Our public health service supplies above-knee leg prostheses through regional clinics. We invite tenders for a complete leg, from socket to foot, with a battery-powered, computer-controlled knee.

1. Supply 600 legs a year. Each socket is shaped to its wearer.
2. Carry wearers of up to 125 kg. On the forefoot line of ISO 10328, the leg must take 1,230 N in repeated steps, 2,065 N as proof load and 4,025 N as ultimate load.
3. The knee bends from 0 to 120 degrees. It resists bending with 100 N m anywhere from 0 to 90 degrees, and lets the leg swing at 400 degrees a second.
4. If power runs low or fails, the knee must turn stiff enough to walk on safely, without action by the wearer.
5. One charge lasts 36 hours, with 7,500 strides. Charging needs no dismantling.
6. Mass without shoe: 3.6 kg at most.
7. It is worn under trousers. The knee is no wider than 85 mm, its front stands no more than 60 mm ahead of the knee axis, and no cable shows.
8. The knee axis stands 520 mm above the floor, in a size 43 trainer. Clinics must be able to lower it to 500 mm.
9. Clinics keep 30 mm tube, four-sided pyramid adapters with M8 set screws, and plates with four M6 screws on a 36 mm square. The leg must use these, and align by 7 degrees each way at both ends.
10. It must stand rain and sweat, but not swimming.
11. The knee mechanism must come out with workshop hand tools.
12. Price aim: 9,000 euros a leg, with tooling recovered within two years.

## Design

**Resisting, not driving**

The wearer can swing the leg from the hip, so the knee only has to resist. A motor that gave 100 N m at 400 degrees a second would need 100 × 7.0 rad/s = 700 W at its peak, and so a far heavier motor and battery than a pair of valves does. A friction brake would wear, and its torque would drift with heat and damp. I use oil, metered by two small motor-turned valves, one for bending and one for straightening. A rotary vane damper would need seals round square corners. A linear piston takes round catalogue seals and fits along the shin.

**Crank, bore and pressure**

The damper's top pin sits 22 mm from the knee axis and its lower pin 177 mm below it. The pins are 191 mm apart when the leg is straight and 155 mm at 120 degrees, a stroke of 36 mm. The lever is 16 mm when straight, 22 at 45 degrees and 14.8 at 90.

The worst point is therefore 90 degrees: 100 N m / 14.8 mm = 6.8 kN. On a 25 mm piston (491 mm²) that is 138 bar. A 15 mm crank would have a lever of 9.8 mm there and need about 210 bar. A 30 mm crank would need 49 mm of stroke and leave 98 mm for the damper's fixed length, which takes about 115.

At 120 degrees the lever is only 3 mm, so a relief valve limits the chamber to 150 bar, or 7.4 kN.

The cylinder is 7075 aluminium, milled with its valve block in one piece and hard anodised. Under pressure the wall is thinnest at the mouth's flats, 2.7 mm: 15 MPa × 26 / (2 × 2.7) = 72 MPa.

**Where the rod's oil goes**

The 10 mm rod displaces 79 mm² × 36 mm = 2.8 cm³. A spring-loaded piston under the working chamber takes this up in 5.8 mm. It has the working piston's bore, so both take the same seal. Its remaining travel takes 65 K of cooling, or 120 K of warming with the knee fully bent. If the oil grows beyond that, the seal runs onto a groove and the excess escapes, so the oil is never trapped.

**Two equal valves**

Swinging at 400 degrees a second moves the piston at 7.0 × 22 = 154 mm/s, or 4.5 litres a minute. Each valve is a 5 mm core that turns a quarter in a bronze sleeve. A gearmotor gives 0.55 mN m × 64 × 0.7 = 0.025 N m, against an estimated 0.004 for the core. At 780 degrees a second a quarter turn takes 0.12 s. The cores seal by a ground fit of 0.010 to 0.020 mm, because a soft seal would have to cross the ports. The price is a slow creep under load. Both cartridges are alike, which halves the number of different valve parts to make.

**A cast shin**

The frame must be a stiff tube, slim at the neck and open behind where the damper goes in. A carbon laminate with the same walls would weigh about 0.26 kg against 0.43 kg, but it needs hand lay-up for every leg. The price aim decides for an investment casting in A356, and the mass limit allows it. The hollow narrows all the way down, so the wax's core draws upward. Bearing seats are bored in line afterwards.

The casting relies on a T6 heat treatment by the foundry. I estimate 130 MPa at the ultimate load, against a yield of about 190, still to be tested.

**Bearings and end stops**

A hardened 12 mm shaft turns in two lined bushes, 45 mm apart between centres. Over the pivot caps the knee is 74 mm wide.

When the leg is straight, the forefoot line passes 67 mm ahead of the axis. The ultimate load then gives 4,025 N × 67 mm = 270 N m, which two pads 29.5 mm ahead of the axis take with 9.1 kN. A milled 7075 yoke, bonded into the frame, carries these pads and the two that end flexion. Cast lugs would save a part, but would put this load on the weaker alloy and block the core.

**Tube and clamp**

At the ankle adapter the forefoot line runs 111 mm from the tube's axis. That gives 4,025 N × 111 mm = 447 N m. The 30 × 2 mm tube has a section modulus of 1,155 mm³, so it sees 387 MPa in bending and 23 in compression. Common 6061, with a yield near 275, would fail. 7075, near 480, leaves 70 MPa for the notch at the adapter's edge, which this sum omits.

The tube clamp also carries the damper's lower pin. The frame pulls against that thrust through a bond of about 4,400 mm², at 7.4 kN / 4,400 = 1.7 MPa.

**Socket and foot**

The socket is printed in PA12 to each wearer's shape, with no mould or hand laminate. A titanium ring spreads the pull of its four screws. The pyramids, the receiver and the carbon foot are catalogue parts for 125 kg. The small rear cover, the board cover and the ankle cap are moulded, the foot shell is foamed, and pins, pistons and gland are turned.

**Cell, sensors and leads**

Awake, the electronics draw about 23 mA: 830 mAh in 36 hours. The valves add an estimated 200 mAh for 7,500 strides. An 1,800 mAh cell covers both. Cell and board share a carrier behind the shin's front wall, with the board under a sealed cover.

A magnet in the shaft's end gives the knee angle, gauges in the tube give its bending moment, and an inertial sensor sits on the board. All leads run inside. The two motor leads hang in free loops, which roll as the damper swings. The gauges sit low: with 25 mm cut off the tube, they still clear the collar by 13 mm.

**Assembly and service**

Clamp, yoke and inserts are bonded into the frame first, then the fixed leads and the electronics go in. The damper is filled under vacuum before its accumulator spring is fitted. Head and damper are joined by the top pin, enter from behind and above, and are held by the knee shaft and the lower pin.

For service, the socket comes off first. Then the rear cover, one pivot cap, the shaft's set screw and the lower pin come out, and the motor leads are unplugged and unclipped. An M5 screw then draws the shaft, and head and damper lift out. The angle sensor stays in place.

**Check against the brief**

1. *600 a year, own sockets:* printing gives each wearer's shape. The rate, 12 legs a week, isn't shown: printing, casting and assembly times have to be worked out.
2. *125 kg, ISO 10328:* to be tested. Tube, frame and socket are the weak spots. The tube sees 410 MPa of about 480. In repeated steps of 1,230 N it sees 125 MPa and the frame 40; their fatigue life has to be calculated, then tested. I estimate 40 MPa in the socket's floor at the ultimate heel load, against about 48 for the nylon.
3. *Motion and resistance:* 120 degrees met. 100 N m needs 138 bar at worst, only 8% under the relief's 150, so that valve's tolerance has to be settled with its maker. A bent knee also creeps slowly under load, at a rate still to be found for hot oil; holding is to be tested. Free swing at 400 degrees a second: to be tested.
4. *Loss of power:* to be tested. A capacitor keeps about 0.4 J for a move that takes 0.15 J.
5. *36 hours:* about 1,030 of 1,800 mAh by estimate; to be tested. It charges through a socket in the shin's back.
6. *Mass:* met by estimate, 3.2 kg of 3.6.
7. *Under trousers:* met; 74 of 85 mm wide, 52 of 60 mm ahead of the axis, no outside cable.
8. *Height and shoe:* met, 520 mm down to 495.
9. *Clinic parts, 7 degrees:* met for pyramids, plates, screws and alignment. Missed for the tube: it has the clinics' size, but it carries the gauges, so plain stock tube cannot replace it. Two things have to be worked out together: a place for the gauges and their leads on the frame's wall above the tube clamp, where their signal, weaker and mixed with the damper's force, has to be tested, and an ankle adapter that clamps the tube instead of being bonded to it. With the gauges still in the tube, such a clamp could let them turn out of line with the foot. Since 6061 would fail, it must be checked that the clinics' tube bears the 410 MPa. At full flexed alignment, the socket's receiver passes the damper's gland with well under 1 mm at the metal stop. Tolerances could close that gap, so the gland's edge needs a larger bevel.
10. *Rain and sweat:* to be tested. The shin drains behind, and board and connectors are sealed.
11. *Service:* met with hex keys, a two-pin driver for the side discs and the M5 screw.
12. *Price:* not costed. Parts, labour and tooling, the last spread over two years' 1,200 legs, must be priced before release. The cast frame, printed socket, catalogue foot and adapters, and equal valves serve it.

Two more hazards stay open. The extension spring lasts only if it is shot-peened. If it broke, the knee might not straighten before the next step, so its drawing has to call for peening, and its life has to be tested. On long descents the oil heats: the knee beeps from 70 °C and holds a stiff setting from 85 °C. Stiffening suddenly on stairs could throw the wearer, so the controller must raise the resistance gradually between the two, which isn't in the model yet.

The model below still lacks the changes to gauges, tube, ankle adapter, gland, extension spring and heat control, and I will not release it until they are in.

design.py (build123d, millimetres) builds the pieces and their assembly, and ends with product, the parts list, where each made piece names the folder of its shop programs. Its other words: bodies: what moves as one, the first standing still; joins: how the copies of a body hold; joints: a tree, each at 0 in the pose drawn; holds_by: the pair that keeps a setting, or hand, or load; stops: copies that meet at the end of a range; loops: pins that close a linkage; springs: their two ends; cables: drawn only; order: each copy with the way it comes from, and how far; show: about six seconds of the product at work; posed: set so for the photo, and falls to its stop; yearly: how many are made in a year; spec: the ratings, loads, sizes and flows of such a product; turn: leaves its place by turning; drives: what moves each axis; tolerances: datums, sizes and fits that matter, by piece. Part 1 of 4:

FILE: design.py
"""Above-knee prosthesis with a microprocessor-controlled hydraulic knee: a right leg, toes toward +x."""

import functools
from bisect import bisect
from collections import namedtuple
from itertools import accumulate
from math import atan2, ceil, copysign, cos, degrees, hypot, pi, radians, sin, sqrt, tan

from build123d import *


EDGE = 0.4  # lead-in of bores and shaft ends
PLAY = 0.03  # running fits, off the shaft
PRESS = 0.04  # press fits
BOND = 0.1  # epoxy gap of round seats, on the diameter
SEAL_LEAD = 1.4  # a step of 0.5 that a seal is pushed over is a cone this long, of 20 degrees

# Knee axis and damper linkage
KNEE_HEIGHT, KNEE_X = 520, 5
FLEXION, MOST_FLEXION = 65, 120
CRANK, CRANK_ANGLE = 22, 40  # top pin behind the axis, and above it when straight
LOWER_PIN = (-3, -177)  # from the tube's axis at knee height, as are all places on the shin
SIDE_DISC = (1, -67)

# Shin frame and rear cover. Rows: z, half width, back, front, widest at, fullness in front and behind
SHIN_ROWS = [
    (-224, 22, -22, 22, 0, 2, 2),
    (-204, 24, -24, 24, 0, 2, 2),
    (-185, 25.5, -25.5, 25.5, 0, 2.2, 2.1),
    (-154, 28, -27, 28, 1, 2.9, 2.1),
    (-122, 30, -29, 31, 2, 2.9, 2.4),
    (-90, 31.5, -30.5, 37, 4, 2.5, 2.6),
    (-60, 33.5, -31, 46, 5, 2.5, 2.5),
    (-30, 35.5, -32.5, 54.5, 5, 2.5, 2.8),
    (-12, 36, -33.5, 57, 5, 2.5, 3.2),
    (26, 36.5, -34, 57.5, 5, 2.5, 3.4),
]
HOLLOW_ROWS = [  # the frame's inside: its wall is 3 to 4 in front and behind, 4.5 to 5 at the sides, and 6 at the neck and round the opening
    (-196, 18, -18, 18, 0, 2, 2),
    (-185, 19.3, -19.3, 19.3, 0, 2, 2),
    (-154, 24, -23.3, 24.3, 1, 3.1, 2.1),
    (-122, 25.5, -26, 27.8, 2, 3.3, 2.2),
    (-90, 26.4, -27.4, 33.5, 4, 2.7, 2.2),
    (-74, 28.2, -27.8, 38.5, 4.5, 2.5, 2.2),
    (-60, 28.8, -28.2, 42.9, 5, 2.5, 2.2),
    (-30, 31.2, -29.5, 51.4, 5, 2.5, 2.8),
    (-12, 31.5, -30.5, 54, 5, 2.5, 3.2),
    (26, 32, -31, 54.5, 5, 2.5, 3.4),
]
COVER_WALL, SEAM = 2.2, 0.3
CHEEK_R, BROW_Z = 24, 3  # round the knee axis; height of the front rim
NOTCH = (-5, -31)  # where the thigh adapter passes in deep flexion
RIM_X, RIM_TOP, RIM_BOTTOM, RIM_R = -13, -58, -89, 30  # seam between frame and cover; below it the frame is a closed tube
RIM_SLANT, COVER_SLANT = 40, 45  # slopes of the cover's lower and upper edges
SCOOP_R, SCOOP_Z, SCOOP_DRAFT = 19, -68, 3  # the cover's upper edge dips where the socket comes down in deep flexion
EAR_R, EAR_Y, EAR_WALL = 7, 20, 4
TONGUE, TONGUE_RUN, TONGUE_THICK, TONGUE_LENGTH = (-21.4, 16, -95.3), (2.8, 3, 3.3), 2.2, 4.2  # each hooks over the rim's inner edge, and runs along it
CHARGE_Z, CHARGE_SEAT_X, CHARGE_D, CHARGE_FLANGE_D, CHARGE_LENGTH = -163, -26, 8, 10, 4
KNEE_SEAT_Y, DISC_SEAT_Y, LOWER_SEAT_Y = 35, 32, 24.6  # spot faces in the frame's sides
CLAMP_SEAT_LENGTH, CAST_STOCK = 40, 0.4  # the seat runs out into the hollow at the clamp's floor

# Knee bearings, along the axis from the middle
SHAFT_D, SHAFT_HALF, SHAFT_SEAT_D, SHAFT_SLOT = 12, 26.7, 4.5, 1.5
BEARING_D, BEARING_WIDTH, LIP_SEAL_D, LIP_SEAL_Y, LIP_SEAL_WIDTH = 14, 8, 16, 15.7, 3  # lined bush ISO 3547 12 x 14 x 8, shaft seal 12 x 16 x 3
WASHER_D, WASHER_THICK = 20, 1
INSERT_D, INSERT_FROM, INSERT_FLANGE_D, FLANGE_THICK, INSERT_LAND_D = 22, 15.1, 24, 1, 13
SENSOR_D, SENSOR_Y, SENSOR_THICK, SENSOR_LEAD_Y, SENSOR_SLOT = 17, 28.7, 0.8, 30, (4.5, 2)  # the slot passes a JST SUR plug
MAGNET_D, MAGNET_THICK, MAGNET_CUP_D, MAGNET_CUP_HEIGHT = 6, 2.5, 8, 3.5
CAP_D, CAP_THREAD, CAP_PITCH, CAP_DEPTH, CAP_KEY, CAP_KEY_DEPTH = 19, 18, 0.75, 3.7, 3, 2.5

# Knee head, from the knee axis with the leg straight
HEAD_R, HEAD_EDGE, HEAD_TOP, PLATE_HALF = 39, 12, 29, 27  # the kneecap is round about the axis
HEAD_HALF, HEAD_BACK, NOSE_UNDER, PLATE_UNDER, SKIRT_X, SKIRT_R, HUB_R, LUG_R = 14, -26, 3, 19.5, 21, 15, 15, 8.5
BOSS_R, BOSS_HALF, SLOT_HALF, SLOT_X, CORNER_R = 12, 14.6, 6.5, -7.8, 4.5

# Yoke with the end stops, from the knee axis
YOKE_R, YOKE_GAP, YOKE_CORNER, FORK_HALF = 17, 0.25, 6.5, 19
BRIDGE_X, BRIDGE_TOP, BRIDGE_UNDER = 21, 1, -10
TAIL, TAIL_THICK, TAIL_R, CUSHION = 25, 14, 4, 3  # the flexion stop, along the head's plate; degrees that the pads give before metal meets
PAD_THICK, PAD_ROOM = 6, 1  # a pad fills its pocket when pressed by 1 mm
PAD_D, PAD_X, PAD_Y = 12, 29.5, 7.5  # 50 N m presses the two by 1.8 degrees
FLEXION_PAD_D, FLEXION_PAD_X, FLEXION_PAD_Y = 8, -18.5, 24.5
LEAD_SLOT_WIDTH, LEAD_SLOT_Y, LEAD_SLOT_SLANT = 5, 28.5, 25  # down and forward, past the flexion pad

# Damper pins and their lined bushes, ISO 3547
PIN_D, BUSH_D, BUSH_LENGTH = 8, 10, 10
TOP_PIN_D, TOP_PIN_NOSE_D, TOP_PIN_PRESS, EYE_BUSH_D = 10, 9, 0.035, 12
LOWER_INSERT_D, LOWER_INSERT_FROM, LOWER_FLANGE_D = 12, 19.2, 15
PIN_HEAD_D, PIN_HEAD_THICK = 13, 1.2
DISC_D, DISC_THICK, DISC_SHANK_D, DISC_THREAD_LENGTH, DISC_KEY_R = 20, 1.5, 8, 5, 7

# Cylinder and valve block, along the damper from the lower pin
BORE, ROD_D = 25, 10
STORE_BORE = BORE  # the accumulator takes the same seal as the piston
CYLINDER_FROM, CYLINDER_TO, BARREL_D, BARREL_FLAT, STORE_FLAT = 11, 134.5, 32, 15.7, 14.5  # side flats for thermistor and clip; the front one lets the check plug pass
BLOCK_FROM, BLOCK_TO, BLOCK_CORNER, FEED_REACH, LINK_REACH, LINK_ANGLE = 38, 77.5, 7, 18, 23, 17
RIB_TO, RIB_R, RIB_ROOT = 124, 5, 6.5
STORE_TOP, GALLERY_Z, VALVE_FLOOR, CHAMBER_FLOOR, PORT_Z = 40.5, 44, 48.5, 53.5, 60.5
MOUTH_TO, TOP_PORT_Z, TOP_PORT_D, TOP_PORT_SLOPE = 117.8, 119.7, 3, 31  # the mouth is 1 wider than the bore, so the piston's seal never touches the port
VALVE_X, VALVE_Y, VALVE_THREAD, VALVE_TAPPED = 18.5, 13, 11, 6.5
VALVE_D, VALVE_UPPER_D, VALVE_STEP = 8, 9, 58.4  # stepped, so that no seal is pushed across a port
DRILLING_D, TRANSFER_D, GALLERY_PLUG_Y = 3.3, 4.2, 19
PORT_PLUG_D, TRANSFER_PLUG_D, CHECK_PLUG_D, PLUG_LENGTH, PLUG_SUNK, EXPANDED = 4, 5, 7, 3.2, 0.4, 0.06  # plugs and valves are expanded into their holes
CHECK_D, CHECK_LENGTH, CHECK_TOP, FLOOR_CHECK_X, FLOOR_HOLE_D, RELIEF_Y, RELIEF_LENGTH = 5.5, 7.3, 54.5, 4.5, 4.4, 6.8, 13
FILL_X, FILL_SEAT_D = -14, 10.5
GLAND_THREAD, GLAND_TAPPED, FINE_PITCH, BASE_SCREW_Z, BASE_SCREW_SUNK = 28, 6.5, 1, 15.5, 0.4

# Damper parts
RING_DEPTH, RING_WIDTH = 1.6, 2.7  # groove for the gland's O-ring of 2 mm cord
SMALL_RING_DEPTH, SMALL_RING_WIDTH = 0.8, 1.4  # and for those of 1 mm cord
GLIDE_DEPTH, GLIDE_WIDTH, GLIDE_SQUEEZE, BAND_DEPTH, BAND_WIDTH = 2.45, 2.2, 0.35, 1.5, 4  # grooves for PTFE glide rings, ISO 7425, and the guide band
GLAND_FLANGE, GLAND_THREAD_END, GLAND_LAND, GLAND_NOSE, GLAND_NOSE_D = 2, -6, -13.1, -14.5, 20
GLAND_RING_Z, ROD_RING_Z, GLAND_KEY_R, GLAND_BORE = -10.95, -3.4, 10.5, 10.2
WIPER_D, WIPER_WIDTH, GUIDE_D, GUIDE_LENGTH = 14, 3, 12, 8
ROD_LENGTH, ROD_NECK, ROD_THREAD, ROD_THREAD_LENGTH, EYE_R, EYE_HALF, EYE_BLANK_D = 73, 11, 8, 14.5, 8.5, 6, 21
PISTON_THICK, PISTON_GAP, BAND_Z, PISTON_RING_Z, SPIGOT_D, SPIGOT_LENGTH, SPIGOT_FLATS = 10, 0.3, -3, -7.3, 19, 6, 17
BASE_FLANGE, BASE_TOP, BASE_FLOOR, BASE_HALF = 8, 18.5, 9.5, 10.5
VENT_D, VENT_X, VENT_Z, FILTER_D, FILTER_THICK = 2, 6, 5.5, 4, 2
SPILL_CUTTER, SPILL_TO = 5, 25.2  # a groove in the accumulator's bore, which its seal reaches 0.6 before the stop
STORE_PISTON_THICK, CUP_D, CUP_DEPTH, STORE_RING_Z = 8, 17, 5.5, -2.6
STORE_RESERVE = 2.7  # 1.3 cm3 of oil, or 65 K of cooling; with the knee fully bent, the other end of the travel takes 2.4 cm3, or 120 K of warming
EXTENSION_SPRING = dict(wire=1.8, outer=23.5, active_coils=6, free_length=75)  # 34 N straight, 96 N at the flexion stop; the seals drag 20 N
STORE_SPRING = dict(wire=1.8, outer=16.4, active_coils=4.5, free_length=33.5)

# Valve cartridges, from the floor of their bores
CORE_D, CORE_BORE, CORE_BORE_TOP, CORE_RING_Z, CORE_TOP, PORT_D = 5, 3, 13.3, 18.2, 25.5, 2.2
CORE_PLAY = 0.01  # the ground core seals in its honed sleeve by this fit alone
STEM_D, CORE_SHOULDER, STEM_SEAT = 4, 14.6, (15.2, 23)
METERING_WIDTH, METERING_FLOOR, METERING_LAG = 0.5, 2.15, 26
DRAIN_D, DRAIN_PORT_D, DRAIN_Z = 1.5, 0.8, 15.1
STOP_PIN_D, STOP_PIN_FROM, STOP_PIN_LENGTH, STOP_Z, WINDOW_HEIGHT, VALVE_TURN = 1.5, -1.8, 6, 21.5, 2, 90
SLEEVE_FROM, SLEEVE_TOP, SLEEVE_FLANGE_D, SLEEVE_FLANGE_THICK, SLEEVE_THREAD_LENGTH, KEY_NOTCH = 0.2, 34, 12.6, 3, 6.2, 3
SLEEVE_RING_PITCH, ANNULUS_D, ANNULUS_WIDTH = 4.6, 6.8, 3
TANG, TANG_LENGTH, COUPLER_D, COUPLER_LENGTH, COUPLER_SLOT_DEPTH = 1.5, 2.3, 4.6, 5, 2.7
MOTOR_D, GEARHEAD_LENGTH, MOTOR_LENGTH, ENCODER_LENGTH = 10, 16, 16, 6
NOSE_THREAD, NOSE_PITCH, NOSE_LENGTH, MOTOR_SHAFT_D, MOTOR_SHAFT_FLAT, MOTOR_SHAFT_LENGTH = 5.5, 0.5, 2.5, 2.5, 2, 6

# Carrier, cell, main board and its cover; X runs down the web and Z backward
CARRIER_X, CARRIER_TILT, SHEET, BEND_R = 36.5, 12, 1.5, 1.5
WEB_LENGTH, WEB_HALF, LIP_LENGTH, LIP_HALF, LIP_CORNER, LIP_NUT, LIP_NUT_Y, LIP_SCREW_SUNK = 43.5, 24, 13, 15, 5, 8, 9.5, 3.5
STANDOFF_X, STANDOFF_Y, STANDOFF_HEIGHT = 4.25, 19, 4  # from the board's middle
CLINCH_HOLE = {2.5: 4.2, 3: 4.2}
BOARD_X, BOARD_LENGTH, BOARD_WIDTH, BOARD_THICK, BOARD_CORNER, BOARD_HOLE = 23, 35, 44, 1.2, 2, 2.7
HOOD_WALL, HOOD_GAP, HOOD_HEIGHT, HOOD_DRAFT = 1.5, 0.5, 8.8, 1
BEEPER, SOUND_HOLE_D, MEMBRANE_D, MEMBRANE_THICK = (4.4, 0), 3, 6.5, 0.3
CELL_SIZE, CELL_FROM, CELL_PAD = (51, 35, 11), 5, 1
HEADER_PITCH, HEADER_Y = 8.5, 13.5
HEADERS = {name: (row * HEADER_PITCH, side * HEADER_Y) for side, names in ((1, ("cell", "charger", "flexion")), (-1, ("angle", "gauges", "extension"))) for row, name in enumerate(names, -1)}
HEADER_TURNS = {name: copysign(90, y) for name, (_, y) in HEADERS.items()}  # of socket and footprint alike: pin 1 and the plug's elbow point outward, flat and latch inward
JACK_D, JACK_HEIGHT, JACK_FLANGE_D, JACK_FLANGE, JACK_BORE, JACK_DEPTH, JACK_KEY = 6, 7.4, 7.5, 3.5, 4.6, 4, 0.5  # sealed round connectors
CODE_R, CODES = 0.5, {"gauges": 20, "cell": 60, "charger": -60, "flexion": 100, "angle": -20, "extension": -100}  # each lead's socket has a rib at its own angle from pin 1
LATCH_WIDTH, LATCH_THICK, LATCH_GAP, LATCH_BARB, LATCH_WEB, LATCH_NOTCH = 2.4, 0.7, 1.2, 0.4, (4, 4.5), (-2.1, -1)  # heights from the socket's mouth
LEAD_PLUG_HEIGHT, TUBE_PLUG_HEIGHT, ELBOW_D, ELBOW_Z, ELBOW_LENGTH = 5.5, 8, 3, 3, 4.7
LEAD_D, LEAD_BEND, BOOT_LENGTH = 1.8, 6, 1.5  # leads of motors, cell and gauges, and their least radius
CLIP_SIDE, CLIP_WALL, DAMPER_CLIP_Z, FRAME_CLIP = 6, 0.5, 108, (16, -52)  # each motor's lead hangs in a loop between the two

# Tube clamp, from knee height
COLLAR_D, COLLAR_TOP, COLLAR_BOTTOM, COLLAR_CHAMFER = 49, -224, -262, 1.5
CLAMP_LUG_X, CLAMP_LUG_HALF, CLAMP_LUG_R, CLAMP_LUG_ROOT, CLAMP_LUG_FROM, CLAMP_LUG_TO = -29, 9, 4, 20.5, -254, -232
SPIGOT_OUTSIDE, SPIGOT_TOP, TUBE_STOP, CLAMP_LEAD_X, CLAMP_LEAD_D = 38, -170.5, -212, 7, 12
PLUG_ROOM_TOP, COIL_R, WEEP_CUTTER, WEEP_DEPTH = -196, 11, 12, 0.5  # the room over the tube, for the gauges' plug and its coiled lead
CLEVIS_HALF, CLEVIS_FLOOR, SHIN_DRAIN_D, GROMMET_RIB = 11, -187, 5, 0.8
PINCH_X, PINCH_Z, PINCH_SEAT_Y = -21.5, -246, -7
SLIT, SLIT_R, SLIT_PATH_R, SLIT_END, CROSS_SLIT_ANGLE = 1.5, 20, 34, -238, 130  # the saw, and the path of its arbor

# Modular parts: 30 mm pylon tube, four-sided alignment pyramid and four-hole socket plate, from the pyramid's base
TUBE_D, TUBE_WALL = 30, 2
GAUGE_HEIGHT, BUNG_THICK, BUNG_SQUEEZE = 212, 6, 0.5  # the gauges lie low, so that the tube may be cut by 25
DOME_R, DOME_D, DOME_RIM = 25, 36, 3.5
PYRAMID_FROM, PYRAMID_TO, PYRAMID_SIDE, PYRAMID_ROUND, PYRAMID_ROOT, FLANK = 8.5, 21, 17.2, 20, 2, 15
PYRAMID_PLATE, CLOVER_R = (-4, 1), 7.3
RECEIVER_FLATS, LOBE_D, LOBE_TOP, SEAT_D, ALIGN_Z, ALIGN_LENGTH = 37, 41, 18, 35, 15.5, 14
RECEIVER_BORE, FLARE_D, FLARE_FROM, FLARE_TO = 25, 27.6, 13.5, 19  # room for 7 degrees of tilt toward each screw
ADAPTER_D, ADAPTER_STEP, ADAPTER_SHOULDER, ADAPTER_TOP = 34, 26, 30, 67
PLATE_FROM, PLATE_TO, PLATE_SIDE, PLATE_HOLES = 26, 31, 52, 36

# Socket, along the thigh from the knee axis; rows as for the shin
SOCKET_FROM = HEAD_TOP - PYRAMID_PLATE[0] + PLATE_TO
SOCKET_ROWS = [
    (SOCKET_FROM, 35, -35, 35, 0, 2, 2),
    (73, 39, -39, 39, 0, 2, 2),
    (87, 47, -47, 47, 0, 2, 2),
    (108, 55, -56, 56, 0, 2, 2),
    (160, 64, -67, 67, 0, 2.1, 2.1),
    (240, 73, -77, 77, 0, 2.2, 2.2),
    (295, 79, -83, 83, 0, 2.3, 2.4),
    (312, 83, -87, 87, 0, 2.3, 2.4),
    (328, 92, -96, 96, 0, 2.3, 2.4),
]
SOCKET_WALL, SOCKET_FLOOR, END_PAD_D, END_PAD_THICK = 4, 14, 74, 12
BRIM_WALL, BRIM_R, BRIM_SLOPE = {312: 1, 328: 3}, 2.5, 14  # the brim flares, thickens, and falls toward the groin
ANCHOR_D, ANCHOR_BORE, ANCHOR_THICK = 62, 30, 6
AIR_VALVE_Z, AIR_VALVE_Y, AIR_VALVE_D, AIR_VALVE_FLANGE = 118, 60, 20, 26

# Foot, size 27, from the floor
ANKLE_HEIGHT = 135
FOOT_ROWS = [
    (16, 42, -63, 185, 110, 2.6, 3.3),
    (22, 45, -69, 195, 110, 2.5, 3.3),
    (32, 45, -71, 198, 107, 2.4, 3.2),
    (42, 43, -69, 184, 97, 2.3, 3),
    (50, 41, -67, 157, 78, 2.2, 2.8),
    (64, 38, -65, 118, 40, 2.2, 2.6),
    (82, 35, -61, 89, 10, 2.2, 2.4),
    (98, 33, -56, 63, 0, 2.2, 2.3),
    (110, 31, -47, 46, 0, 2.1, 2.1),
    (121, 29, -33, 34, 0, 2, 2),
    (131, 29, -30, 31, 0, 2, 2),
    (175, 29, -30, 31, 0, 2, 2),
]
CUFF_FROM, CUFF_TO, CUFF_PROUD = 130, 142, 1  # the band that the ankle cap's neck ends in
SHELL_RIM, SHELL_GAP, CAP_WALL = 58, 0.1, 2.4
TOE_POCKET_X, TOE_POCKET_SLOPE, HEEL_LIP, HEEL_LIP_SLOPE, HEEL_LEAD_IN = 112, 16, 4, 30, 18
KEEL_BACK, KEEL_FRONT, KEEL_WIDTH, KEEL_THICK, KEEL_CORNER = -54, 172, 54, 4, 22
ROCKER_R, ROCKER_LOW = 900, (58, 21)
TOE_BACK, TOE_UNDER, TOE_LAND, TOE_WIDTH, TOE_THICK, TOE_THIN = -46, 72, 128, 50, 7.5, 3
BUMPER_D, BUMPER_X, ANKLE_BOLT_X = 26, -32, 10
ANKLE_D, ANKLE_FOOT_D, ANKLE_FOOT_THICK = 36, 42, 8

# Shoe
SHOE_ROWS = [
    (0, 52, -80, 174, 110, 2.8, 3.4),
    (7, 55, -87, 191, 110, 2.7, 3.4),
    (18, 55, -88, 202, 110, 2.6, 3.4),
    (32, 52, -84, 207, 107, 2.5, 3.3),
    (43, 49, -78, 202, 98, 2.4, 3.1),
    (53, 47, -74, 177, 82, 2.3, 2.9),
    (68, 43, -72, 126, 40, 2.3, 2.6),
    (85, 40, -70, 94, 11, 2.3, 2.5),
    (100, 38, -68, 71, 0, 2.3, 2.4),
    (115, 36, -67, 51, -2, 2.2, 2.3),
    (132, 35, -66, 38, -4, 2.2, 2.2),
]
SHOE_WALL = 4
SOLE_LINE = [(-95, 45), (-40, 39), (20, 30), (90, 20), (150, 18), (195, 28), (225, 42)]
COLLAR_LINE = [(-85, 112), (-62, 102), (-45, 82), (-26, 75), (0, 88), (16, 108), (30, 122), (60, 126)]
LACE_X, LACE_Z, LACE_PITCH, LACE_SLOPE, LACES, LACE_SPAN, LACE_WIDTH = 48, 115, 18, 35, 5, 50, 5
EYELET_D, EYELET_HOLE = 8, 3
ARCH_X, ARCH_HEIGHT, ARCH_R = 15, 6, 110  # the sole's waist
HEEL_TAB = (-71, 104, (6, 14, 32))


# Worked out from the sizes above
def crank_pin(flexion):
    """The damper's top pin, from the knee axis."""
    a = radians(CRANK_ANGLE - flexion)
    return -CRANK * cos(a), CRANK * sin(a)


def damper_line(flexion):
    """Length between the damper's pins, and its lean."""
    x, z = crank_pin(flexion)
    dx, dz = KNEE_X + x - LOWER_PIN[0], z - LOWER_PIN[1]
    return hypot(dx, dz), degrees(atan2(dx, dz))


DAMPER_LENGTH, DAMPER_LEAN = damper_line(FLEXION)
DISPLACEMENT = (ROD_D / STORE_BORE) ** 2  # accumulator travel for each mm of stroke
STORE_Z = STORE_TOP - STORE_RESERVE - (damper_line(0)[0] - DAMPER_LENGTH) * DISPLACEMENT
EXTENSION_FITTED = DAMPER_LENGTH - ROD_LENGTH - PISTON_THICK - CHAMBER_FLOOR
STORE_FITTED = STORE_Z - STORE_PISTON_THICK + CUP_DEPTH - BASE_FLOOR
VALVE_PORT = PORT_Z - VALVE_FLOOR
SLEEVE_SEAT = BLOCK_TO - VALVE_FLOOR
DOME_CENTRE = DOME_RIM - sqrt(DOME_R**2 - (DOME_D / 2) ** 2)
TUBE_FROM = ANKLE_HEIGHT + ADAPTER_SHOULDER
TUBE_LENGTH = KNEE_HEIGHT + TUBE_STOP - TUBE_FROM
BEARING_Y = LIP_SEAL_Y + LIP_SEAL_WIDTH
INSERT_TO, LOWER_INSERT_TO = KNEE_SEAT_Y + FLANGE_THICK, LOWER_SEAT_Y + FLANGE_THICK
MOUTH_D, PILOT_D = BORE + 1, STORE_BORE + 1
CLIP_LEAD = CLIP_WALL + LEAD_D / 2  # a lead's middle, above the foot of its clip
FOOTBED = FOOT_ROWS[0][0]
ANKLE_FROM = TOE_UNDER + TOE_THICK - ANKLE_HEIGHT

SHIN = Pos(0, 0, KNEE_HEIGHT)
KNEE = SHIN * Pos(KNEE_X, 0, 0)
THIGH = KNEE * Rot(0, -FLEXION, 0)
DAMPER = SHIN * Pos(LOWER_PIN[0], 0, LOWER_PIN[1]) * Rot(0, DAMPER_LEAN, 0)
ROD = DAMPER * Pos(0, 0, DAMPER_LENGTH)
TOP = THIGH * Pos(0, 0, HEAD_TOP - PYRAMID_PLATE[0])
ANKLE = Pos(0, 0, ANKLE_HEIGHT)
BUNG = SHIN * Pos(0, 0, TUBE_STOP - BUNG_THICK)
TILTED = Plane((CARRIER_X, 0, BRIDGE_UNDER), (-sin(radians(CARRIER_TILT)), 0, -cos(radians(CARRIER_TILT))), (-cos(radians(CARRIER_TILT)), 0, sin(radians(CARRIER_TILT))))
CARRIER = SHIN * TILTED.location
BOARD = CARRIER * Pos(BOARD_X, 0, STANDOFF_HEIGHT)
JACKS = {name: BOARD * Pos(x, y, BOARD_THICK) * Rot(0, 0, HEADER_TURNS[name]) for name, (x, y) in HEADERS.items()}  # X points outward
TUBE_JACK = BUNG * Pos(-ELBOW_LENGTH, 0, BUNG_THICK - JACK_FLANGE)
NEAR, FAR = Rot(90, 0, 0), Rot(-90, 0, 0)  # a turned piece's axis toward -y and +y
SIDES = (NEAR, FAR)
VALVES = [DAMPER * Pos(VALVE_X, y, VALVE_FLOOR) for y in (-VALVE_Y, VALVE_Y)]  # flexion, extension
UP = (Align.CENTER, Align.CENTER, Align.MIN)
DOWN = (Align.CENTER, Align.CENTER, Align.MAX)


# ---------------------------------------------------------------- Sketch and feature helpers

Drilled = namedtuple("Drilled", "at along d depth thread pitch tapped ream", defaults=(0, 0, 0, 0))


def tapped(at, along, thread, pitch, length, depth=None):
    """A tapped hole; its drill goes two pitches further."""
    return Drilled(at, along, round(thread - pitch + 0.001, 2), depth or length + 2 * pitch, thread, pitch, length)


def drill(*holes):
    """Cuts holes in the piece being built. Threads stand at their major diameter."""
    for hole in holes:
        with Locations(Plane(hole.at, z_dir=hole.along)):
            Cylinder(hole.d / 2, hole.depth, align=UP, mode=Mode.SUBTRACT)
            if hole.thread:
                Cylinder(hole.thread / 2, hole.tapped, align=UP, mode=Mode.SUBTRACT)


def countersink(at, along, d):
    """Cuts a cone of 90 degrees, d across, in the piece being built."""
    with Locations(Plane(at, z_dir=along)):
        Cone(d / 2, 0, d / 2, align=UP, mode=Mode.SUBTRACT)


def half_section(points):
    """Half section for a revolve about Z: (r, z) corners; (r, z, R) is reached on an arc."""
    with BuildSketch(Plane.XZ, mode=Mode.PRIVATE) as sketch:
        with BuildLine():
            for a, b in zip(points, [*points[1:], points[0][:2]]):
                RadiusArc(a[:2], b[:2], b[2]) if len(b) > 2 else Line(a[:2], b[:2])
        make_face()
    return sketch.sketch


def groove(z, width, d, to):
    """Cuts a square groove about Z, centred on z, from diameter d to diameter to."""
    corners = [(d / 2, z - width / 2), (to / 2, z - width / 2), (to / 2, z + width / 2), (d / 2, z + width / 2)]
    revolve(half_section(corners), Axis.Z, mode=Mode.SUBTRACT)


def relief(thread, pitch, shoulder, way):
    """The groove that a thread ends in, on that side of its shoulder: z, width, root, outside."""
    width = max(1.5 * pitch, 1)
    return shoulder + way * width / 2, width, thread - 1.4 * pitch, thread + 0.1


def corners_near(sketch, *points):
    return [sketch.vertices().sort_by_distance((x, y, 0))[0] for x, y in points]


def belt(*circles):
    """The outline that a taut band takes round circles (x, y, r), given anticlockwise."""
    ends = []
    for (x0, y0, r0), (x1, y1, r1) in zip(circles, [*circles[1:], circles[0]]):
        far = hypot(x1 - x0, y1 - y0)
        a = atan2(y1 - y0, x1 - x0) - atan2(sqrt(far**2 - (r0 - r1) ** 2), r0 - r1)
        ends += [(x0 + r0 * cos(a), y0 + r0 * sin(a)), (x1 + r1 * cos(a), y1 + r1 * sin(a))]
    with BuildSketch(mode=Mode.PRIVATE) as outline:
        Polygon(*dict.fromkeys(ends), align=None)
        for x, y, r in circles:
            if r:
                with Locations((x, y)):
                    Circle(r)
    return outline.sketch


def cross_section(z, half, back, front, mid, n_front, n_back):
    """A level outline of two half superellipses that meet at the widest line."""
    edges = []
    for reach, n in ((front - mid, n_front), (back - mid, n_back)):
        turns = [k * pi / 400 for k in range(401)]
        fine = [Vector(mid + reach * (abs(sin(t)) ** (2 / n) if 0 < k < 400 else 0), half * copysign(abs(cos(t)) ** (2 / n), cos(t)), z) for k, t in enumerate(turns)]
        run = [0, *accumulate((b - a).length for a, b in zip(fine, fine[1:]))]
        spots = [(bisect(run, s := run[-1] * k / 16) - 1, s) for k in range(1, 16)]
        points = [fine[0], *(fine[i] + (fine[i + 1] - fine[i]) * ((s - run[i]) / (run[i + 1] - run[i])) for i, s in spots), fine[-1]]
        ways = [Vector(way * copysign(run[-1] / 16, reach), 0, 0) for way in (1, -1)]
        edges.append(Edge.make_spline(points, ways, parameters=list(range(17)), scale=False))
    return Wire(edges)


def evenly(rows, count=24):
    """Rows at even steps, on curves through the given ones that never overshoot."""
    steps = [hypot(b[0] - a[0], max(abs(v - u) for u, v in zip(a[1:4], b[1:4]))) for a, b in zip(rows, rows[1:])]
    rates = [[(v - u) / h for u, v in zip(a, b)] for a, b, h in zip(rows, rows[1:], steps)]
    slopes = [rates[0], *([2 * p * q / (p + q) if p * q > 0 else 0 for p, q in zip(a, b)] for a, b in zip(rates, rates[1:])), rates[-1]]
    ends = list(accumulate(steps))
    for i in range(count):
        s = i * ends[-1] / (count - 1)
        k = min(bisect(ends, s), len(steps) - 1)
        h = steps[k]
        t = 1 - (ends[k] - s) / h
        yield [(1 + 2 * t) * (1 - t) ** 2 * a + t * (1 - t) ** 2 * h * p + t * t * (3 - 2 * t) * b + t * t * (t - 1) * h * q for a, b, p, q in zip(rows[k], rows[k + 1], slopes[k], slopes[k + 1])]


def inset(rows, wall):
    """The rows of a surface that lies wall inside, measured square to it."""
    for k, row in enumerate(rows):
        a, b = rows[max(k - 1, 0)], rows[min(k + 1, len(rows) - 1)]
        w, back, front = (wall * hypot(1, (b[i] - a[i]) / (b[0] - a[0])) for i in (1, 2, 3))
        yield (row[0], row[1] - w, row[2] + back, row[3] - front, *row[4:])


def skin(rows, slope=lambda z: 0):
    """A smooth solid through the rows; slope tips each about its own X."""
    return Solid.make_loft([cross_section(*row).rotate(Axis((0, 0, row[0]), (1, 0, 0)), slope(row[0])) for row in evenly(rows)])


def room(rows, wall, floor=-1, slope=lambda z: 0):
    """The hollow of a shell: open at the top, and closed below by a floor of that thickness."""
    *rows, last = inset(rows, wall)
    z = rows[0][0] + floor
    k = max(bisect([row[0] for row in rows], z), 1)
    share = max(z - rows[k - 1][0], 0) / (rows[k][0] - rows[k - 1][0])
    start = [u + (v - u) * share for u, v in zip(rows[k - 1][1:], rows[k][1:])]
    return skin([(z, *start), *(row for row in rows[k:] if row[0] > z + 2), (last[0] + 1, *last[1:])], slope)


def across(sketch, half, mode):
    """Runs a side view through the piece being built, to both sides."""
    extrude(sketch, amount=half, both=True, mode=mode)


# ---------------------------------------------------------------- Shin frame

FRAME_HOLES = [  # place, diameter, spot face and its distance from the middle
    ((KNEE_X, 0), INSERT_D, INSERT_FLANGE_D + 0.4, KNEE_SEAT_Y),
    (SIDE_DISC, DISC_SHANK_D, DISC_D + 0.4, DISC_SEAT_Y),
    (LOWER_PIN, LOWER_INSERT_D, LOWER_FLANGE_D + 0.4, LOWER_SEAT_Y),
]
CHARGE_HOLES = [Drilled((CHARGE_SEAT_X - 4, 0, CHARGE_Z), (1, 0, 0), CHARGE_FLANGE_D + 0.4, 4), Drilled((CHARGE_SEAT_X, 0, CHARGE_Z), (1, 0, 0), CHARGE_D + BOND, 5)]
CLAMP_SEAT = Drilled((0, 0, COLLAR_TOP), (0, 0, 1), SPIGOT_OUTSIDE + BOND, CLAMP_SEAT_LENGTH)
SHIN_DRAIN = Drilled((CHARGE_SEAT_X - 4, 0, CLEVIS_FLOOR + 1.5), (1, 0, 0), SHIN_DRAIN_D, 12)  # rain and sweat leave behind, level with the clamp's floor
RIM_END = (-45, RIM_BOTTOM - (45 + RIM_X) * tan(radians(RIM_SLANT)))


@functools.cache
def shin_skin():
    return skin(SHIN_ROWS)


@functools.cache
def frame_room():
    """The frame's hollow, which narrows all the way down to the seat of the clamp."""
    with BuildPart(mode=Mode.PRIVATE) as hollow:
        add(room(HOLLOW_ROWS, 0))
        with Locations((0, 0, COLLAR_TOP - 1)):
            Cylinder(CLAMP_SEAT.d / 2 - CAST_STOCK, CLAMP_SEAT_LENGTH + 1, align=UP)
    return hollow.part


def on_wall(x, side, z, off=0):
    """A place that far off the inside of the frame's near (-1) or far (1) wall; its Z points inward and its Y up."""
    at, normal = max(frame_room().find_intersection_points(Axis((x, 0, z), (0, side, 0))), key=lambda hit: side * hit[0].Y)
    return Plane(at - normal * off, normal.cross(Vector(0, 0, 1)), -normal).location


def frame_side_view():
    """What the frame keeps of the shin: cheeks, brow, and a back that is open only beside the damper's head."""
    top = (KNEE_X + CHEEK_R * cos(radians(60)), CHEEK_R * sin(radians(60)))
    under = (KNEE_X + CHEEK_R * cos(radians(235)), CHEEK_R * sin(radians(235)))
    with BuildSketch(Plane.XZ, mode=Mode.PRIVATE) as view:
        with BuildLine():
            Spline((70, BROW_Z - 1), (48, BROW_Z + 3), top, tangents=((-1, 0.1), (-sin(radians(60)), cos(radians(60)))))
            ThreePointArc(top, (KNEE_X - CHEEK_R, 0), under)
            Spline(under, NOTCH, (RIM_X, RIM_TOP), tangents=((sin(radians(55)), -cos(radians(55))), (-0.3, -1)))
            Polyline((RIM_X, RIM_TOP), (RIM_X, RIM_BOTTOM), RIM_END, (RIM_END[0], -240), (70, -240), (70, BROW_Z - 1))
        make_face()
        fillet(corners_near(view, (RIM_X, RIM_BOTTOM)), RIM_R)
    return view.sketch


@functools.cache
def frame_casting():
    # On the forefoot line of ISO 10328 it sees 32 MPa a kN, at the rim: 40 in each step of 1230 N, 66 at 2065 N and 130 at 4025 N. 50 N m of torsion gives 54. It yields at 190.
    with BuildPart(mode=Mode.PRIVATE) as frame:
        add(shin_skin())
        across(frame_side_view(), 50, Mode.INTERSECT)
        add(frame_room(), mode=Mode.SUBTRACT)
    return frame.part


def make_shin_frame():
    with BuildPart() as frame:
        add(frame_casting())
        for (x, z), d, face_d, face_y in FRAME_HOLES:
            drill(Drilled((x, -45, z), (0, 1, 0), d, 90))
            drill(*(Drilled((x, way * face_y, z), (0, way, 0), face_d, 8) for way in (-1, 1)))
        drill(CLAMP_SEAT, SHIN_DRAIN, *CHARGE_HOLES)
    return frame.part


def behind_seam():
    """The side view of all that lies behind the seam."""
    x = RIM_X - SEAM
    with BuildSketch(Plane.XZ, mode=Mode.PRIVATE) as view:
        Polygon((x, RIM_TOP + 5), (RIM_END[0], RIM_TOP + 5), (RIM_END[0] - SEAM, RIM_END[1] + SEAM / 2), (x, RIM_BOTTOM + SEAM / 2), align=None)
        fillet(corners_near(view, (x, RIM_BOTTOM)), RIM_R)
    return view.sketch


def cover_fittings():
    """The cover's ears, which reach forward to the side discs, and the two tongues that hook into the frame."""
    x, y, root = TONGUE
    front, tip = x + TONGUE_THICK, root - TONGUE_LENGTH
    with BuildPart(mode=Mode.PRIVATE) as fittings:
        for way in (-1, 1):
            with BuildSketch(Plane.YZ.offset(SIDE_DISC[0] + EAR_R)):
                with Locations((way * (EAR_Y + EAR_WALL / 2), SIDE_DISC[1] - 1.5)):
                    Rectangle(EAR_WALL - 0.2, 2 * EAR_R)
            extrude(amount=-36, taper=-0.6)
            with BuildSketch(Plane.XZ.offset(-way * y)):
                Polygon((x + 0.6, tip), (front, tip + 0.1), (front, root + 2), (x - 7, root + 2.2), (x - 7, root - 5), (x, root), (x, tip + 1.5), align=None)
            run = Vector(TONGUE_RUN[0], way * TONGUE_RUN[1], TONGUE_RUN[2])
            extrude(amount=run.length, dir=run.normalized())
        add(room(SHIN_ROWS, COVER_WALL / 2), mode=Mode.INTERSECT)
    return fittings.part


COVER_TOP = Plane((RIM_X - SEAM, 0, RIM_TOP), z_dir=(-sin(radians(COVER_SLANT)), 0, cos(radians(COVER_SLANT))))
EAR_HOLES = [Drilled((SIDE_DISC[0], way * (EAR_Y + EAR_WALL + 1), SIDE_DISC[1]), (0, -way, 0), 5, EAR_WALL + 3) for way in (-1, 1)]  # for heat-set inserts


@functools.cache
def cover_moulding():
    with BuildPart(mode=Mode.PRIVATE) as cover:
        add(shin_skin())
        across(behind_seam(), 50, Mode.INTERSECT)
        add(room(SHIN_ROWS, COVER_WALL), mode=Mode.SUBTRACT)
        with BuildSketch(Plane.YZ.offset(RIM_X)):
            with Locations((0, SCOOP_Z)):
                Circle(SCOOP_R)
        extrude(amount=RIM_END[0] - RIM_X, taper=-SCOOP_DRAFT, mode=Mode.SUBTRACT)
        add(cover_fittings())
        split(bisect_by=COVER_TOP, keep=Keep.BOTTOM)
    return cover.part


def make_rear_cover():
    with BuildPart() as cover:
        add(cover_moulding())
        drill(*EAR_HOLES)
    return cover.part


def yoke_plan():
    """The inside of the frame at the bridge, less the epoxy."""
    _, *row = list(inset(HOLLOW_ROWS, YOKE_GAP))[-2]
    return Pos(-KNEE_X, 0) * Face(cross_section(0, *row))


def yoke_pocket():
    with BuildSketch(mode=Mode.PRIVATE) as pocket:
        with Locations((BRIDGE_X - 40, 0)):
            RectangleRounded(80, 2 * FORK_HALF, YOKE_CORNER)
    return pocket.sketch


def yoke_side_view():
    """Bearing ring, bridge, and the tail that the head's plate meets when the flexion pads are pressed flat."""
    def under_plate(x, z):
        at = (Rot(0, -MOST_FLEXION - CUSHION, 0) * Pos(x, 0, PLATE_UNDER + z)).position
        return at.X, at.Z

    with BuildSketch(Plane.XZ, mode=Mode.PRIVATE) as view:
        add(belt((0, 0, YOKE_R), (*under_plate(-TAIL / 4, 0), 0), (*under_plate(-TAIL, 0), 0), (*under_plate(TAIL_R - TAIL, TAIL_R - TAIL_THICK), TAIL_R)))
        Polygon((0, BRIDGE_UNDER), (60, BRIDGE_UNDER), (60, BRIDGE_TOP), (0, BRIDGE_TOP), align=None)
        fillet(corners_near(view, (YOKE_R, BRIDGE_TOP), (sqrt(YOKE_R**2 - BRIDGE_UNDER**2), BRIDGE_UNDER)), CORNER_R)  # runs out before the bridge begins
    return view.sketch


# Each pad's face lies in the head's underside at the end of its travel
PADS = [Pos(PAD_X, y, NOSE_UNDER) for y in (-PAD_Y, PAD_Y)]
FLEXION_PADS = [Rot(0, -MOST_FLEXION, 0) * Pos(FLEXION_PAD_X, y, PLATE_UNDER) for y in (-FLEXION_PAD_Y, FLEXION_PAD_Y)]
PAD_POCKETS, FLEXION_POCKETS = ([Drilled(tuple(place.position), tuple(-Plane(place).z_dir), d + PAD_ROOM, PAD_THICK) for place in places] for places, d in ((PADS, PAD_D), (FLEXION_PADS, FLEXION_PAD_D)))
LIP_ROOT = (BEND_R + SHEET - BEND_R * sin(radians(CARRIER_TILT))) / cos(radians(CARRIER_TILT))  # where the carrier's bend begins
LIP_SCREW_X = TILTED.from_local_coords((LIP_ROOT, 0, -BEND_R)).X + LIP_NUT - KNEE_X
LIP_SCREWS = [Drilled((LIP_SCREW_X, y, BRIDGE_TOP), (0, 0, -1), 3.8, BRIDGE_TOP - BRIDGE_UNDER) for y in (-LIP_NUT_Y, LIP_NUT_Y)]
LIP_SEATS = [hole._replace(d=6.2, depth=LIP_SCREW_SUNK) for hole in LIP_SCREWS]


def make_yoke():
    # Carries both end stops and roofs the electronics bay
    with BuildPart() as yoke:
        extrude(yoke_plan(), amount=40, both=True)
        across(yoke_side_view(), 40, Mode.INTERSECT)
        extrude(yoke_pocket(), amount=40, both=True, mode=Mode.SUBTRACT)
        drill(Drilled((0, -40, 0), (0, 1, 0), INSERT_D, 80), *PAD_POCKETS, *FLEXION_POCKETS, *LIP_SCREWS, *LIP_SEATS)
        with Locations(Rot(0, -LEAD_SLOT_SLANT, 0) * Pos(0, LEAD_SLOT_Y, 0)):
            Box(LEAD_SLOT_WIDTH, 10, 40, align=(Align.CENTER, Align.MIN, Align.MAX), mode=Mode.SUBTRACT)
    return yoke.part


def bush_outside(d, start, seat, flange_d):
    """A bonded insert with its flange, from the inner end."""
    r = (d - BOND) / 2
    return [(r - EDGE, start), (r, start + EDGE), (r, seat), (flange_d / 2, seat), (flange_d / 2, seat + FLANGE_THICK)]


KNEE_INSERT_OUTSIDE = bush_outside(INSERT_D, INSERT_FROM, KNEE_SEAT_Y, INSERT_FLANGE_D)
BEARING_SEAT = [(WASHER_D / 2, INSERT_FROM), (WASHER_D / 2, LIP_SEAL_Y), (LIP_SEAL_D / 2 + 0.3, LIP_SEAL_Y), (LIP_SEAL_D / 2, LIP_SEAL_Y + 0.6), (LIP_SEAL_D / 2, BEARING_Y),
                (BEARING_D / 2 + 0.3, BEARING_Y), (BEARING_D / 2, BEARING_Y + 0.6), (BEARING_D / 2, BEARING_Y + BEARING_WIDTH), (INSERT_LAND_D / 2, BEARING_Y + BEARING_WIDTH),
                (INSERT_LAND_D / 2, SENSOR_Y)]
CAP_HOLE = tapped((0, 0, INSERT_TO), (0, 0, -1), CAP_THREAD, CAP_PITCH, CAP_DEPTH + 0.8, INSERT_TO - SENSOR_Y)
SENSOR_SLOT_PLANE = Plane.XZ.offset(INSERT_D / 2).shift_origin((0, -INSERT_D / 2, SENSOR_LEAD_Y))


def make_knee_insert():
    with BuildPart() as insert:
        revolve(half_section([*KNEE_INSERT_OUTSIDE, (INSERT_LAND_D / 2, INSERT_TO), *BEARING_SEAT[::-1]]), Axis.Z)
        drill(CAP_HOLE)
        with BuildSketch(SENSOR_SLOT_PLANE):
            SlotOverall(*SENSOR_SLOT)
        extrude(amount=-4, mode=Mode.SUBTRACT)
    return insert.part


def make_lead_bush():
    """Closes the slot round the angle board's lead, once the plug has passed."""
    with BuildPart() as bush:
        with BuildSketch():
            SlotOverall(SENSOR_SLOT[0] - 0.04, SENSOR_SLOT[1] - 0.04)
            Circle(0.65, mode=Mode.SUBTRACT)
        extrude(amount=2)
    return bush.part


LOWER_INSERT_OUTSIDE = bush_outside(LOWER_INSERT_D, LOWER_INSERT_FROM, LOWER_SEAT_Y, LOWER_FLANGE_D)


def make_lower_insert():
    with BuildPart() as insert:
        revolve(half_section([*LOWER_INSERT_OUTSIDE, (PIN_D / 2 + 0.3, LOWER_INSERT_TO), (PIN_D / 2, LOWER_INSERT_TO - 0.3), (PIN_D / 2, LOWER_INSERT_FROM)]), Axis.Z)
    return insert.part


def screw_outside(thread, length, head_d, head):
    """A flat-headed screw from its tip; the head bears at z = 0."""
    return [(thread / 2 - 0.5, -length), (thread / 2, 0.5 - length), (thread / 2, 0), (head_d / 2, 0), (head_d / 2, head - EDGE), (head_d / 2 - EDGE, head)]


CAP_OUTSIDE = screw_outside(CAP_THREAD, CAP_DEPTH, CAP_D, FLANGE_THICK)
CAP_RELIEF = relief(CAP_THREAD, CAP_PITCH, 0, -1)


def make_pivot_cap():
    with BuildPart() as cap:
        revolve(half_section([(0, -CAP_DEPTH), *CAP_OUTSIDE, (0, FLANGE_THICK)]), Axis.Z)
        groove(*CAP_RELIEF)
        with BuildSketch(Plane.XY.offset(FLANGE_THICK)):
            RegularPolygon(CAP_KEY / 2, 6, major_radius=False)
        extrude(amount=-CAP_KEY_DEPTH, mode=Mode.SUBTRACT)
    return cap.part


DISC_SHOULDER = EAR_Y + EAR_WALL - DISC_SEAT_Y
DISC_TIP = DISC_SHOULDER - DISC_THREAD_LENGTH
DISC_OUTSIDE = [(1.5, DISC_TIP), (2, DISC_TIP + 0.5), (2, DISC_SHOULDER), *screw_outside(DISC_SHANK_D - 0.1, -DISC_SHOULDER, DISC_D, DISC_THICK)]
DISC_RELIEF = relief(4, 0.7, DISC_SHOULDER, -1)
DISC_KEY_HOLES = [Drilled((x, 0, DISC_THICK), (0, 0, -1), 1.5, DISC_THICK) for x in (-DISC_KEY_R, DISC_KEY_R)]  # for a pin driver


def make_side_disc():
    """The M4 shoulder screw that holds the rear cover."""
    with BuildPart() as disc:
        revolve(half_section([(0, DISC_TIP), *DISC_OUTSIDE, (0, DISC_THICK)]), Axis.Z)
        groove(*DISC_RELIEF)
        drill(*DISC_KEY_HOLES)
    return disc.part


def pad(d):
    with BuildPart() as part:
        Cylinder(d / 2, PAD_THICK, align=DOWN)
    return part.part


def make_stop_pad():
    """Polyurethane of 95 Shore A, as is the flexion pad."""
    return pad(PAD_D)


def make_flexion_pad():
    return pad(FLEXION_PAD_D)


def make_thrust_washer():
    with BuildPart() as washer:
        Cylinder(WASHER_D / 2 - 0.1, WASHER_THICK, align=DOWN)
        Hole(SHAFT_D / 2 + 0.25)
    return washer.part


CLAMP_OUTSIDE = [(COLLAR_D / 2 - COLLAR_CHAMFER, COLLAR_BOTTOM), (COLLAR_D / 2, COLLAR_BOTTOM + COLLAR_CHAMFER), (COLLAR_D / 2, COLLAR_TOP - COLLAR_CHAMFER),
                 (COLLAR_D / 2 - COLLAR_CHAMFER, COLLAR_TOP), (SPIGOT_OUTSIDE / 2, COLLAR_TOP), (SPIGOT_OUTSIDE / 2, SPIGOT_TOP - 1), (SPIGOT_OUTSIDE / 2 - 1, SPIGOT_TOP)]
CLAMP_BORE = [(TUBE_D / 2 + 0.8, COLLAR_BOTTOM), (TUBE_D / 2 + 0.02, COLLAR_BOTTOM + 0.8), (TUBE_D / 2 + 0.02, TUBE_STOP)]  # takes the 30 mm pylon tube
CLAMP_LEAD_HOLE = Drilled((CLAMP_LEAD_X, 0, CLEVIS_FLOOR), (0, 0, -1), CLAMP_LEAD_D, CLEVIS_FLOOR - PLUG_ROOM_TOP)  # passes the plug; a grommet seals it
PLUG_ROOM = Drilled((0, 0, TUBE_STOP), (0, 0, 1), TUBE_D - 2 * TUBE_WALL, PLUG_ROOM_TOP - TUBE_STOP)
WEEP_GROOVE = Drilled(((WEEP_CUTTER - TUBE_D) / 2 - WEEP_DEPTH, 0, COLLAR_BOTTOM), (0, 0, 1), WEEP_CUTTER, TUBE_STOP - COLLAR_BOTTOM + 1.5)  # drains that room, behind the tube, into the slit
CLEVIS_HOLE = Drilled((LOWER_PIN[0], -SPIGOT_OUTSIDE / 2, LOWER_PIN[1]), (0, 1, 0), PIN_D, SPIGOT_OUTSIDE)

PINCH_HOLES = [Drilled((PINCH_X, -25, PINCH_Z), (0, 1, 0), 9.5, 25 + PINCH_SEAT_Y), Drilled((PINCH_X, PINCH_SEAT_Y, PINCH_Z), (0, 1, 0), 5.5, -PINCH_SEAT_Y),
               tapped((PINCH_X, 0, PINCH_Z), (0, 1, 0), 5, 0.8, 17.2, 17.5)]


def clamp_lug_plan():
    x, y = CLAMP_LUG_X + CLAMP_LUG_R, CLAMP_LUG_HALF - CLAMP_LUG_R
    return belt((x, y, CLAMP_LUG_R), (x, -y, CLAMP_LUG_R), (-COLLAR_D / 4, -CLAMP_LUG_ROOT, 0), (-COLLAR_D / 4, CLAMP_LUG_ROOT, 0))


def make_tube_clamp():
    """Its clevis takes the damper's thrust straight to the tube; the cross slit frees the band that the pinch screw closes."""
    with BuildPart() as clamp:
        revolve(half_section([(0, COLLAR_BOTTOM), *CLAMP_OUTSIDE, (0, SPIGOT_TOP)]), Axis.Z)
        extrude(Pos(0, 0, CLAMP_LUG_FROM) * clamp_lug_plan(), amount=CLAMP_LUG_TO - CLAMP_LUG_FROM, dir=(0, 0, 1))
        revolve(half_section([(0, COLLAR_BOTTOM), *CLAMP_BORE, (0, TUBE_STOP)]), Axis.Z, mode=Mode.SUBTRACT)
        with BuildSketch(Plane.XZ):
            with Locations((-SLIT_PATH_R, SLIT_END - 20)):
                SlotCenterToCenter(40, 2 * SLIT_R, rotation=90)
        extrude(amount=SLIT / 2, both=True, mode=Mode.SUBTRACT)
        with BuildSketch(Plane.XY.offset(CLAMP_LUG_TO)):
            SlotArc(Edge.make_circle(SLIT_PATH_R, start_angle=180 - CROSS_SLIT_ANGLE / 2, end_angle=180 + CROSS_SLIT_ANGLE / 2), 2 * SLIT_R)
        extrude(amount=SLIT, dir=(0, 0, 1), mode=Mode.SUBTRACT)
        with Locations((0, 0, CLEVIS_FLOOR)):
            Box(COLLAR_D, 2 * CLEVIS_HALF, SPIGOT_TOP - CLEVIS_FLOOR, align=UP, mode=Mode.SUBTRACT)
        drill(CLEVIS_HOLE, PLUG_ROOM, WEEP_GROOVE, CLAMP_LEAD_HOLE, *PINCH_HOLES)
    return clamp.part


def make_clamp_grommet():
    """Seals the gauges' lead in the clamp's floor; the hole squeezes its rib."""
    r, length = CLAMP_LEAD_D / 2, CLAMP_LEAD_HOLE.depth
    rib = [(r - 0.6, -length), (r + GROMMET_RIB, 3 - length), (r + GROMMET_RIB, 4.5 - length), (r, 6 - length)]
    with BuildPart() as grommet:
        revolve(half_section([(LEAD_D / 2, -length), *rib, (r, 0), (r + 1, 0), (r + 1, 1), (LEAD_D / 2, 1)]), Axis.Z)
    return grommet.part


# ---------------------------------------------------------------- Knee head


def head_side_view():
    """Hub, crank lug, flat top, and the round nose that comes down on the stop pads."""
    with BuildSketch(Plane.XZ, mode=Mode.PRIVATE) as view:
        add(belt((0, 0, HUB_R), (0, HEAD_TOP, 0), (HEAD_BACK, HEAD_TOP, 0), (HEAD_BACK, PLATE_UNDER, 0), (*crank_pin(0), LUG_R)))
        Polygon((0, NOSE_UNDER), (2 * HEAD_R, NOSE_UNDER), (2 * HEAD_R, HEAD_TOP), (0, HEAD_TOP), align=None)
        Circle(HEAD_R, mode=Mode.INTERSECT)
        fillet(corners_near(view, (HUB_R, NOSE_UNDER)), CORNER_R)
    return view.sketch


def head_relief():
    """What is cut from each side, where the yoke's ring and tail pass."""
    with BuildSketch(Plane.XZ, mode=Mode.PRIVATE) as view:
        Polygon((-60, PLATE_UNDER), (-60, -40), (SKIRT_X, -40), (SKIRT_X, PLATE_UNDER), align=None)
        fillet(corners_near(view, (SKIRT_X, PLATE_UNDER)), SKIRT_R)
    return view.sketch


PLATE_BOLTS = [(x * PLATE_HOLES / 2, y * PLATE_HOLES / 2) for x in (-1, 1) for y in (-1, 1)]  # four-hole adapters, M6 on 36 mm
PYRAMID_HOLES = [tapped((x, y, HEAD_TOP), (0, 0, -1), 6, 1, 12, HEAD_TOP - NOSE_UNDER - 2) for x, y in PLATE_BOLTS]
SET_SCREW_HOLE = tapped((HUB_R + CORNER_R, 0, 0), (-1, 0, 0), 5, 0.8, HUB_R + 1)
TOP_PIN_HOLES = [Drilled((crank_pin(0)[0], way * HEAD_HALF, crank_pin(0)[1]), (0, -way, 0), d, HEAD_HALF) for way, d in ((-1, TOP_PIN_D), (1, TOP_PIN_NOSE_D))]


def make_knee_head():
    with BuildPart() as head:
        Cylinder(HEAD_R, 2 * PLATE_HALF, rotation=(90, 0, 0))
        fillet(head.edges().filter_by(GeomType.CIRCLE), HEAD_EDGE)
        across(head_side_view(), PLATE_HALF + 1, Mode.INTERSECT)
        for way in (-1, 1):
            extrude(Pos(0, way * HEAD_HALF, 0) * head_relief(), amount=PLATE_HALF, dir=(0, way, 0), mode=Mode.SUBTRACT)
        Cylinder(BOSS_R, 2 * BOSS_HALF, rotation=(90, 0, 0))
        with Locations((SLOT_X, 0, 0)):
            Box(30, 2 * SLOT_HALF, 80, align=(Align.MAX, Align.CENTER, Align.CENTER), mode=Mode.SUBTRACT)
        drill(Drilled((0, -20, 0), (0, 1, 0), SHAFT_D, 40), *TOP_PIN_HOLES, *PYRAMID_HOLES, SET_SCREW_HOLE)
    return head.part


def pin_outside(d, start, end, play=PLAY):
    r = (d - play) / 2
    return [(r - EDGE, start), (r, start + EDGE), (r, end - EDGE), (r - EDGE, end)]


SHAFT_OUTSIDE = pin_outside(SHAFT_D, -SHAFT_HALF, SHAFT_HALF)
CUP_POCKET = Drilled((0, 0, SHAFT_HALF), (0, 0, -1), MAGNET_CUP_D + BOND, MAGNET_CUP_HEIGHT)
MAGNET_POCKET = Drilled((0, 0, 0), (0, 0, -1), MAGNET_D + BOND, MAGNET_THICK)

PULLING_HOLE = tapped((0, 0, -SHAFT_HALF), (0, 0, 1), 5, 0.8, 8)


def make_knee_shaft():
    """The set screw's cone centres it. The slot at its near end points to the seat, and the thread there draws it out."""
    with BuildPart() as shaft:
        revolve(half_section([(0, -SHAFT_HALF), *SHAFT_OUTSIDE, (0, SHAFT_HALF)]), Axis.Z)
        drill(CUP_POCKET, PULLING_HOLE)
        countersink((SHAFT_D / 2, 0, 0), (-1, 0, 0), SHAFT_SEAT_D)
        with Locations((0, 0, -SHAFT_HALF)):
            Box(SHAFT_D, SHAFT_SLOT, 1, align=UP, mode=Mode.SUBTRACT)
    return shaft.part


def make_magnet_cup():
    """Keeps the steel shaft from shorting the field of the diametral magnet."""
    with BuildPart() as cup:
        Cylinder(MAGNET_CUP_D / 2, MAGNET_CUP_HEIGHT, align=DOWN)
        drill(MAGNET_POCKET)
    return cup.part


TOP_PIN_STEPS = [(TOP_PIN_D + TOP_PIN_PRESS, -HEAD_HALF, -SLOT_HALF), (TOP_PIN_D - PLAY, -SLOT_HALF, SLOT_HALF), (TOP_PIN_NOSE_D + TOP_PIN_PRESS, SLOT_HALF, HEAD_HALF)]  # diameter, from, to


def make_top_pin():
    """Pressed into both lugs of the head as far as its shoulder; the eye's bush turns on the middle step."""
    with BuildPart() as pin:
        for d, start, end in TOP_PIN_STEPS:
            with Locations((0, 0, start)):
                Cylinder(d / 2, end - start, align=UP)
        ends = pin.edges().filter_by(GeomType.CIRCLE).sort_by(Axis.Z)
        chamfer([ends[0], ends[-1]], EDGE)
    return pin.part


LOWER_PIN_LENGTH = 2 * LOWER_INSERT_TO - 0.1
LOWER_PIN_OUTSIDE = screw_outside(PIN_D - PLAY, LOWER_PIN_LENGTH, PIN_HEAD_D, PIN_HEAD_THICK)
PIN_SCREW_HOLE = tapped((0, 0, -LOWER_PIN_LENGTH), (0, 0, 1), 5, 0.8, 9.5)


def make_lower_pin():
    with BuildPart() as pin:
        revolve(half_section([(0, -LOWER_PIN_LENGTH), *LOWER_PIN_OUTSIDE, (0, PIN_HEAD_THICK)]), Axis.Z)
        drill(PIN_SCREW_HOLE)
    return pin.part


# ---------------------------------------------------------------- Damper
# Bending: lower chamber > flexion valve > gallery > front check valve > transfer drilling > upper chamber.
# Straightening: upper chamber > transfer drilling > extension valve > gallery > three floor check valves > lower chamber.
# The gallery opens into the accumulator. The lever is 16 mm straight, 22 at 45 degrees, 15 at 90 and 3 at 120: 100 N m up to 90 degrees is 6.8 kN
# in the rod and 140 bar under the piston. Beyond that the relief valve in the floor holds the chamber to 150 bar, or 7.4 kN.
# Heat: a thermistor on the barrel lets U1 correct the valves for the oil's viscosity, beep from 70 C, and hold the stiff walking setting from 85 C.
# The accumulator is full at 140 C. Beyond that its seal runs onto the spill groove, and the excess leaves by the vent at 2.9 bar, so the oil is never trapped.
# A swing of 400 degrees a second moves 4.5 litres a minute of mineral damper oil, ISO VG 15. All that slides is sealed by PTFE; the O-rings, NBR of 70 Shore A, stand still or turn.

GLAND_HOLE = tapped((0, 0, CYLINDER_TO), (0, 0, -1), GLAND_THREAD, FINE_PITCH, GLAND_TAPPED, GLAND_TAPPED + 1.5)
VALVE_HOLES = [tapped((VALVE_X, y, BLOCK_TO), (0, 0, -1), VALVE_THREAD, FINE_PITCH, VALVE_TAPPED, VALVE_TAPPED + 1.5) for y in (-VALVE_Y, VALVE_Y)]
MOUTH_FROM, PILOT_TO, VALVE_MOUTH = CYLINDER_TO - GLAND_HOLE.depth, BASE_TOP + 0.3, BLOCK_TO - VALVE_HOLES[0].depth
WORKING_BORE = [(GLAND_HOLE.d / 2, MOUTH_FROM), (MOUTH_D / 2, MOUTH_FROM - SEAL_LEAD), (MOUTH_D / 2, MOUTH_TO), (BORE / 2, MOUTH_TO - SEAL_LEAD), (BORE / 2, CHAMBER_FLOOR)]
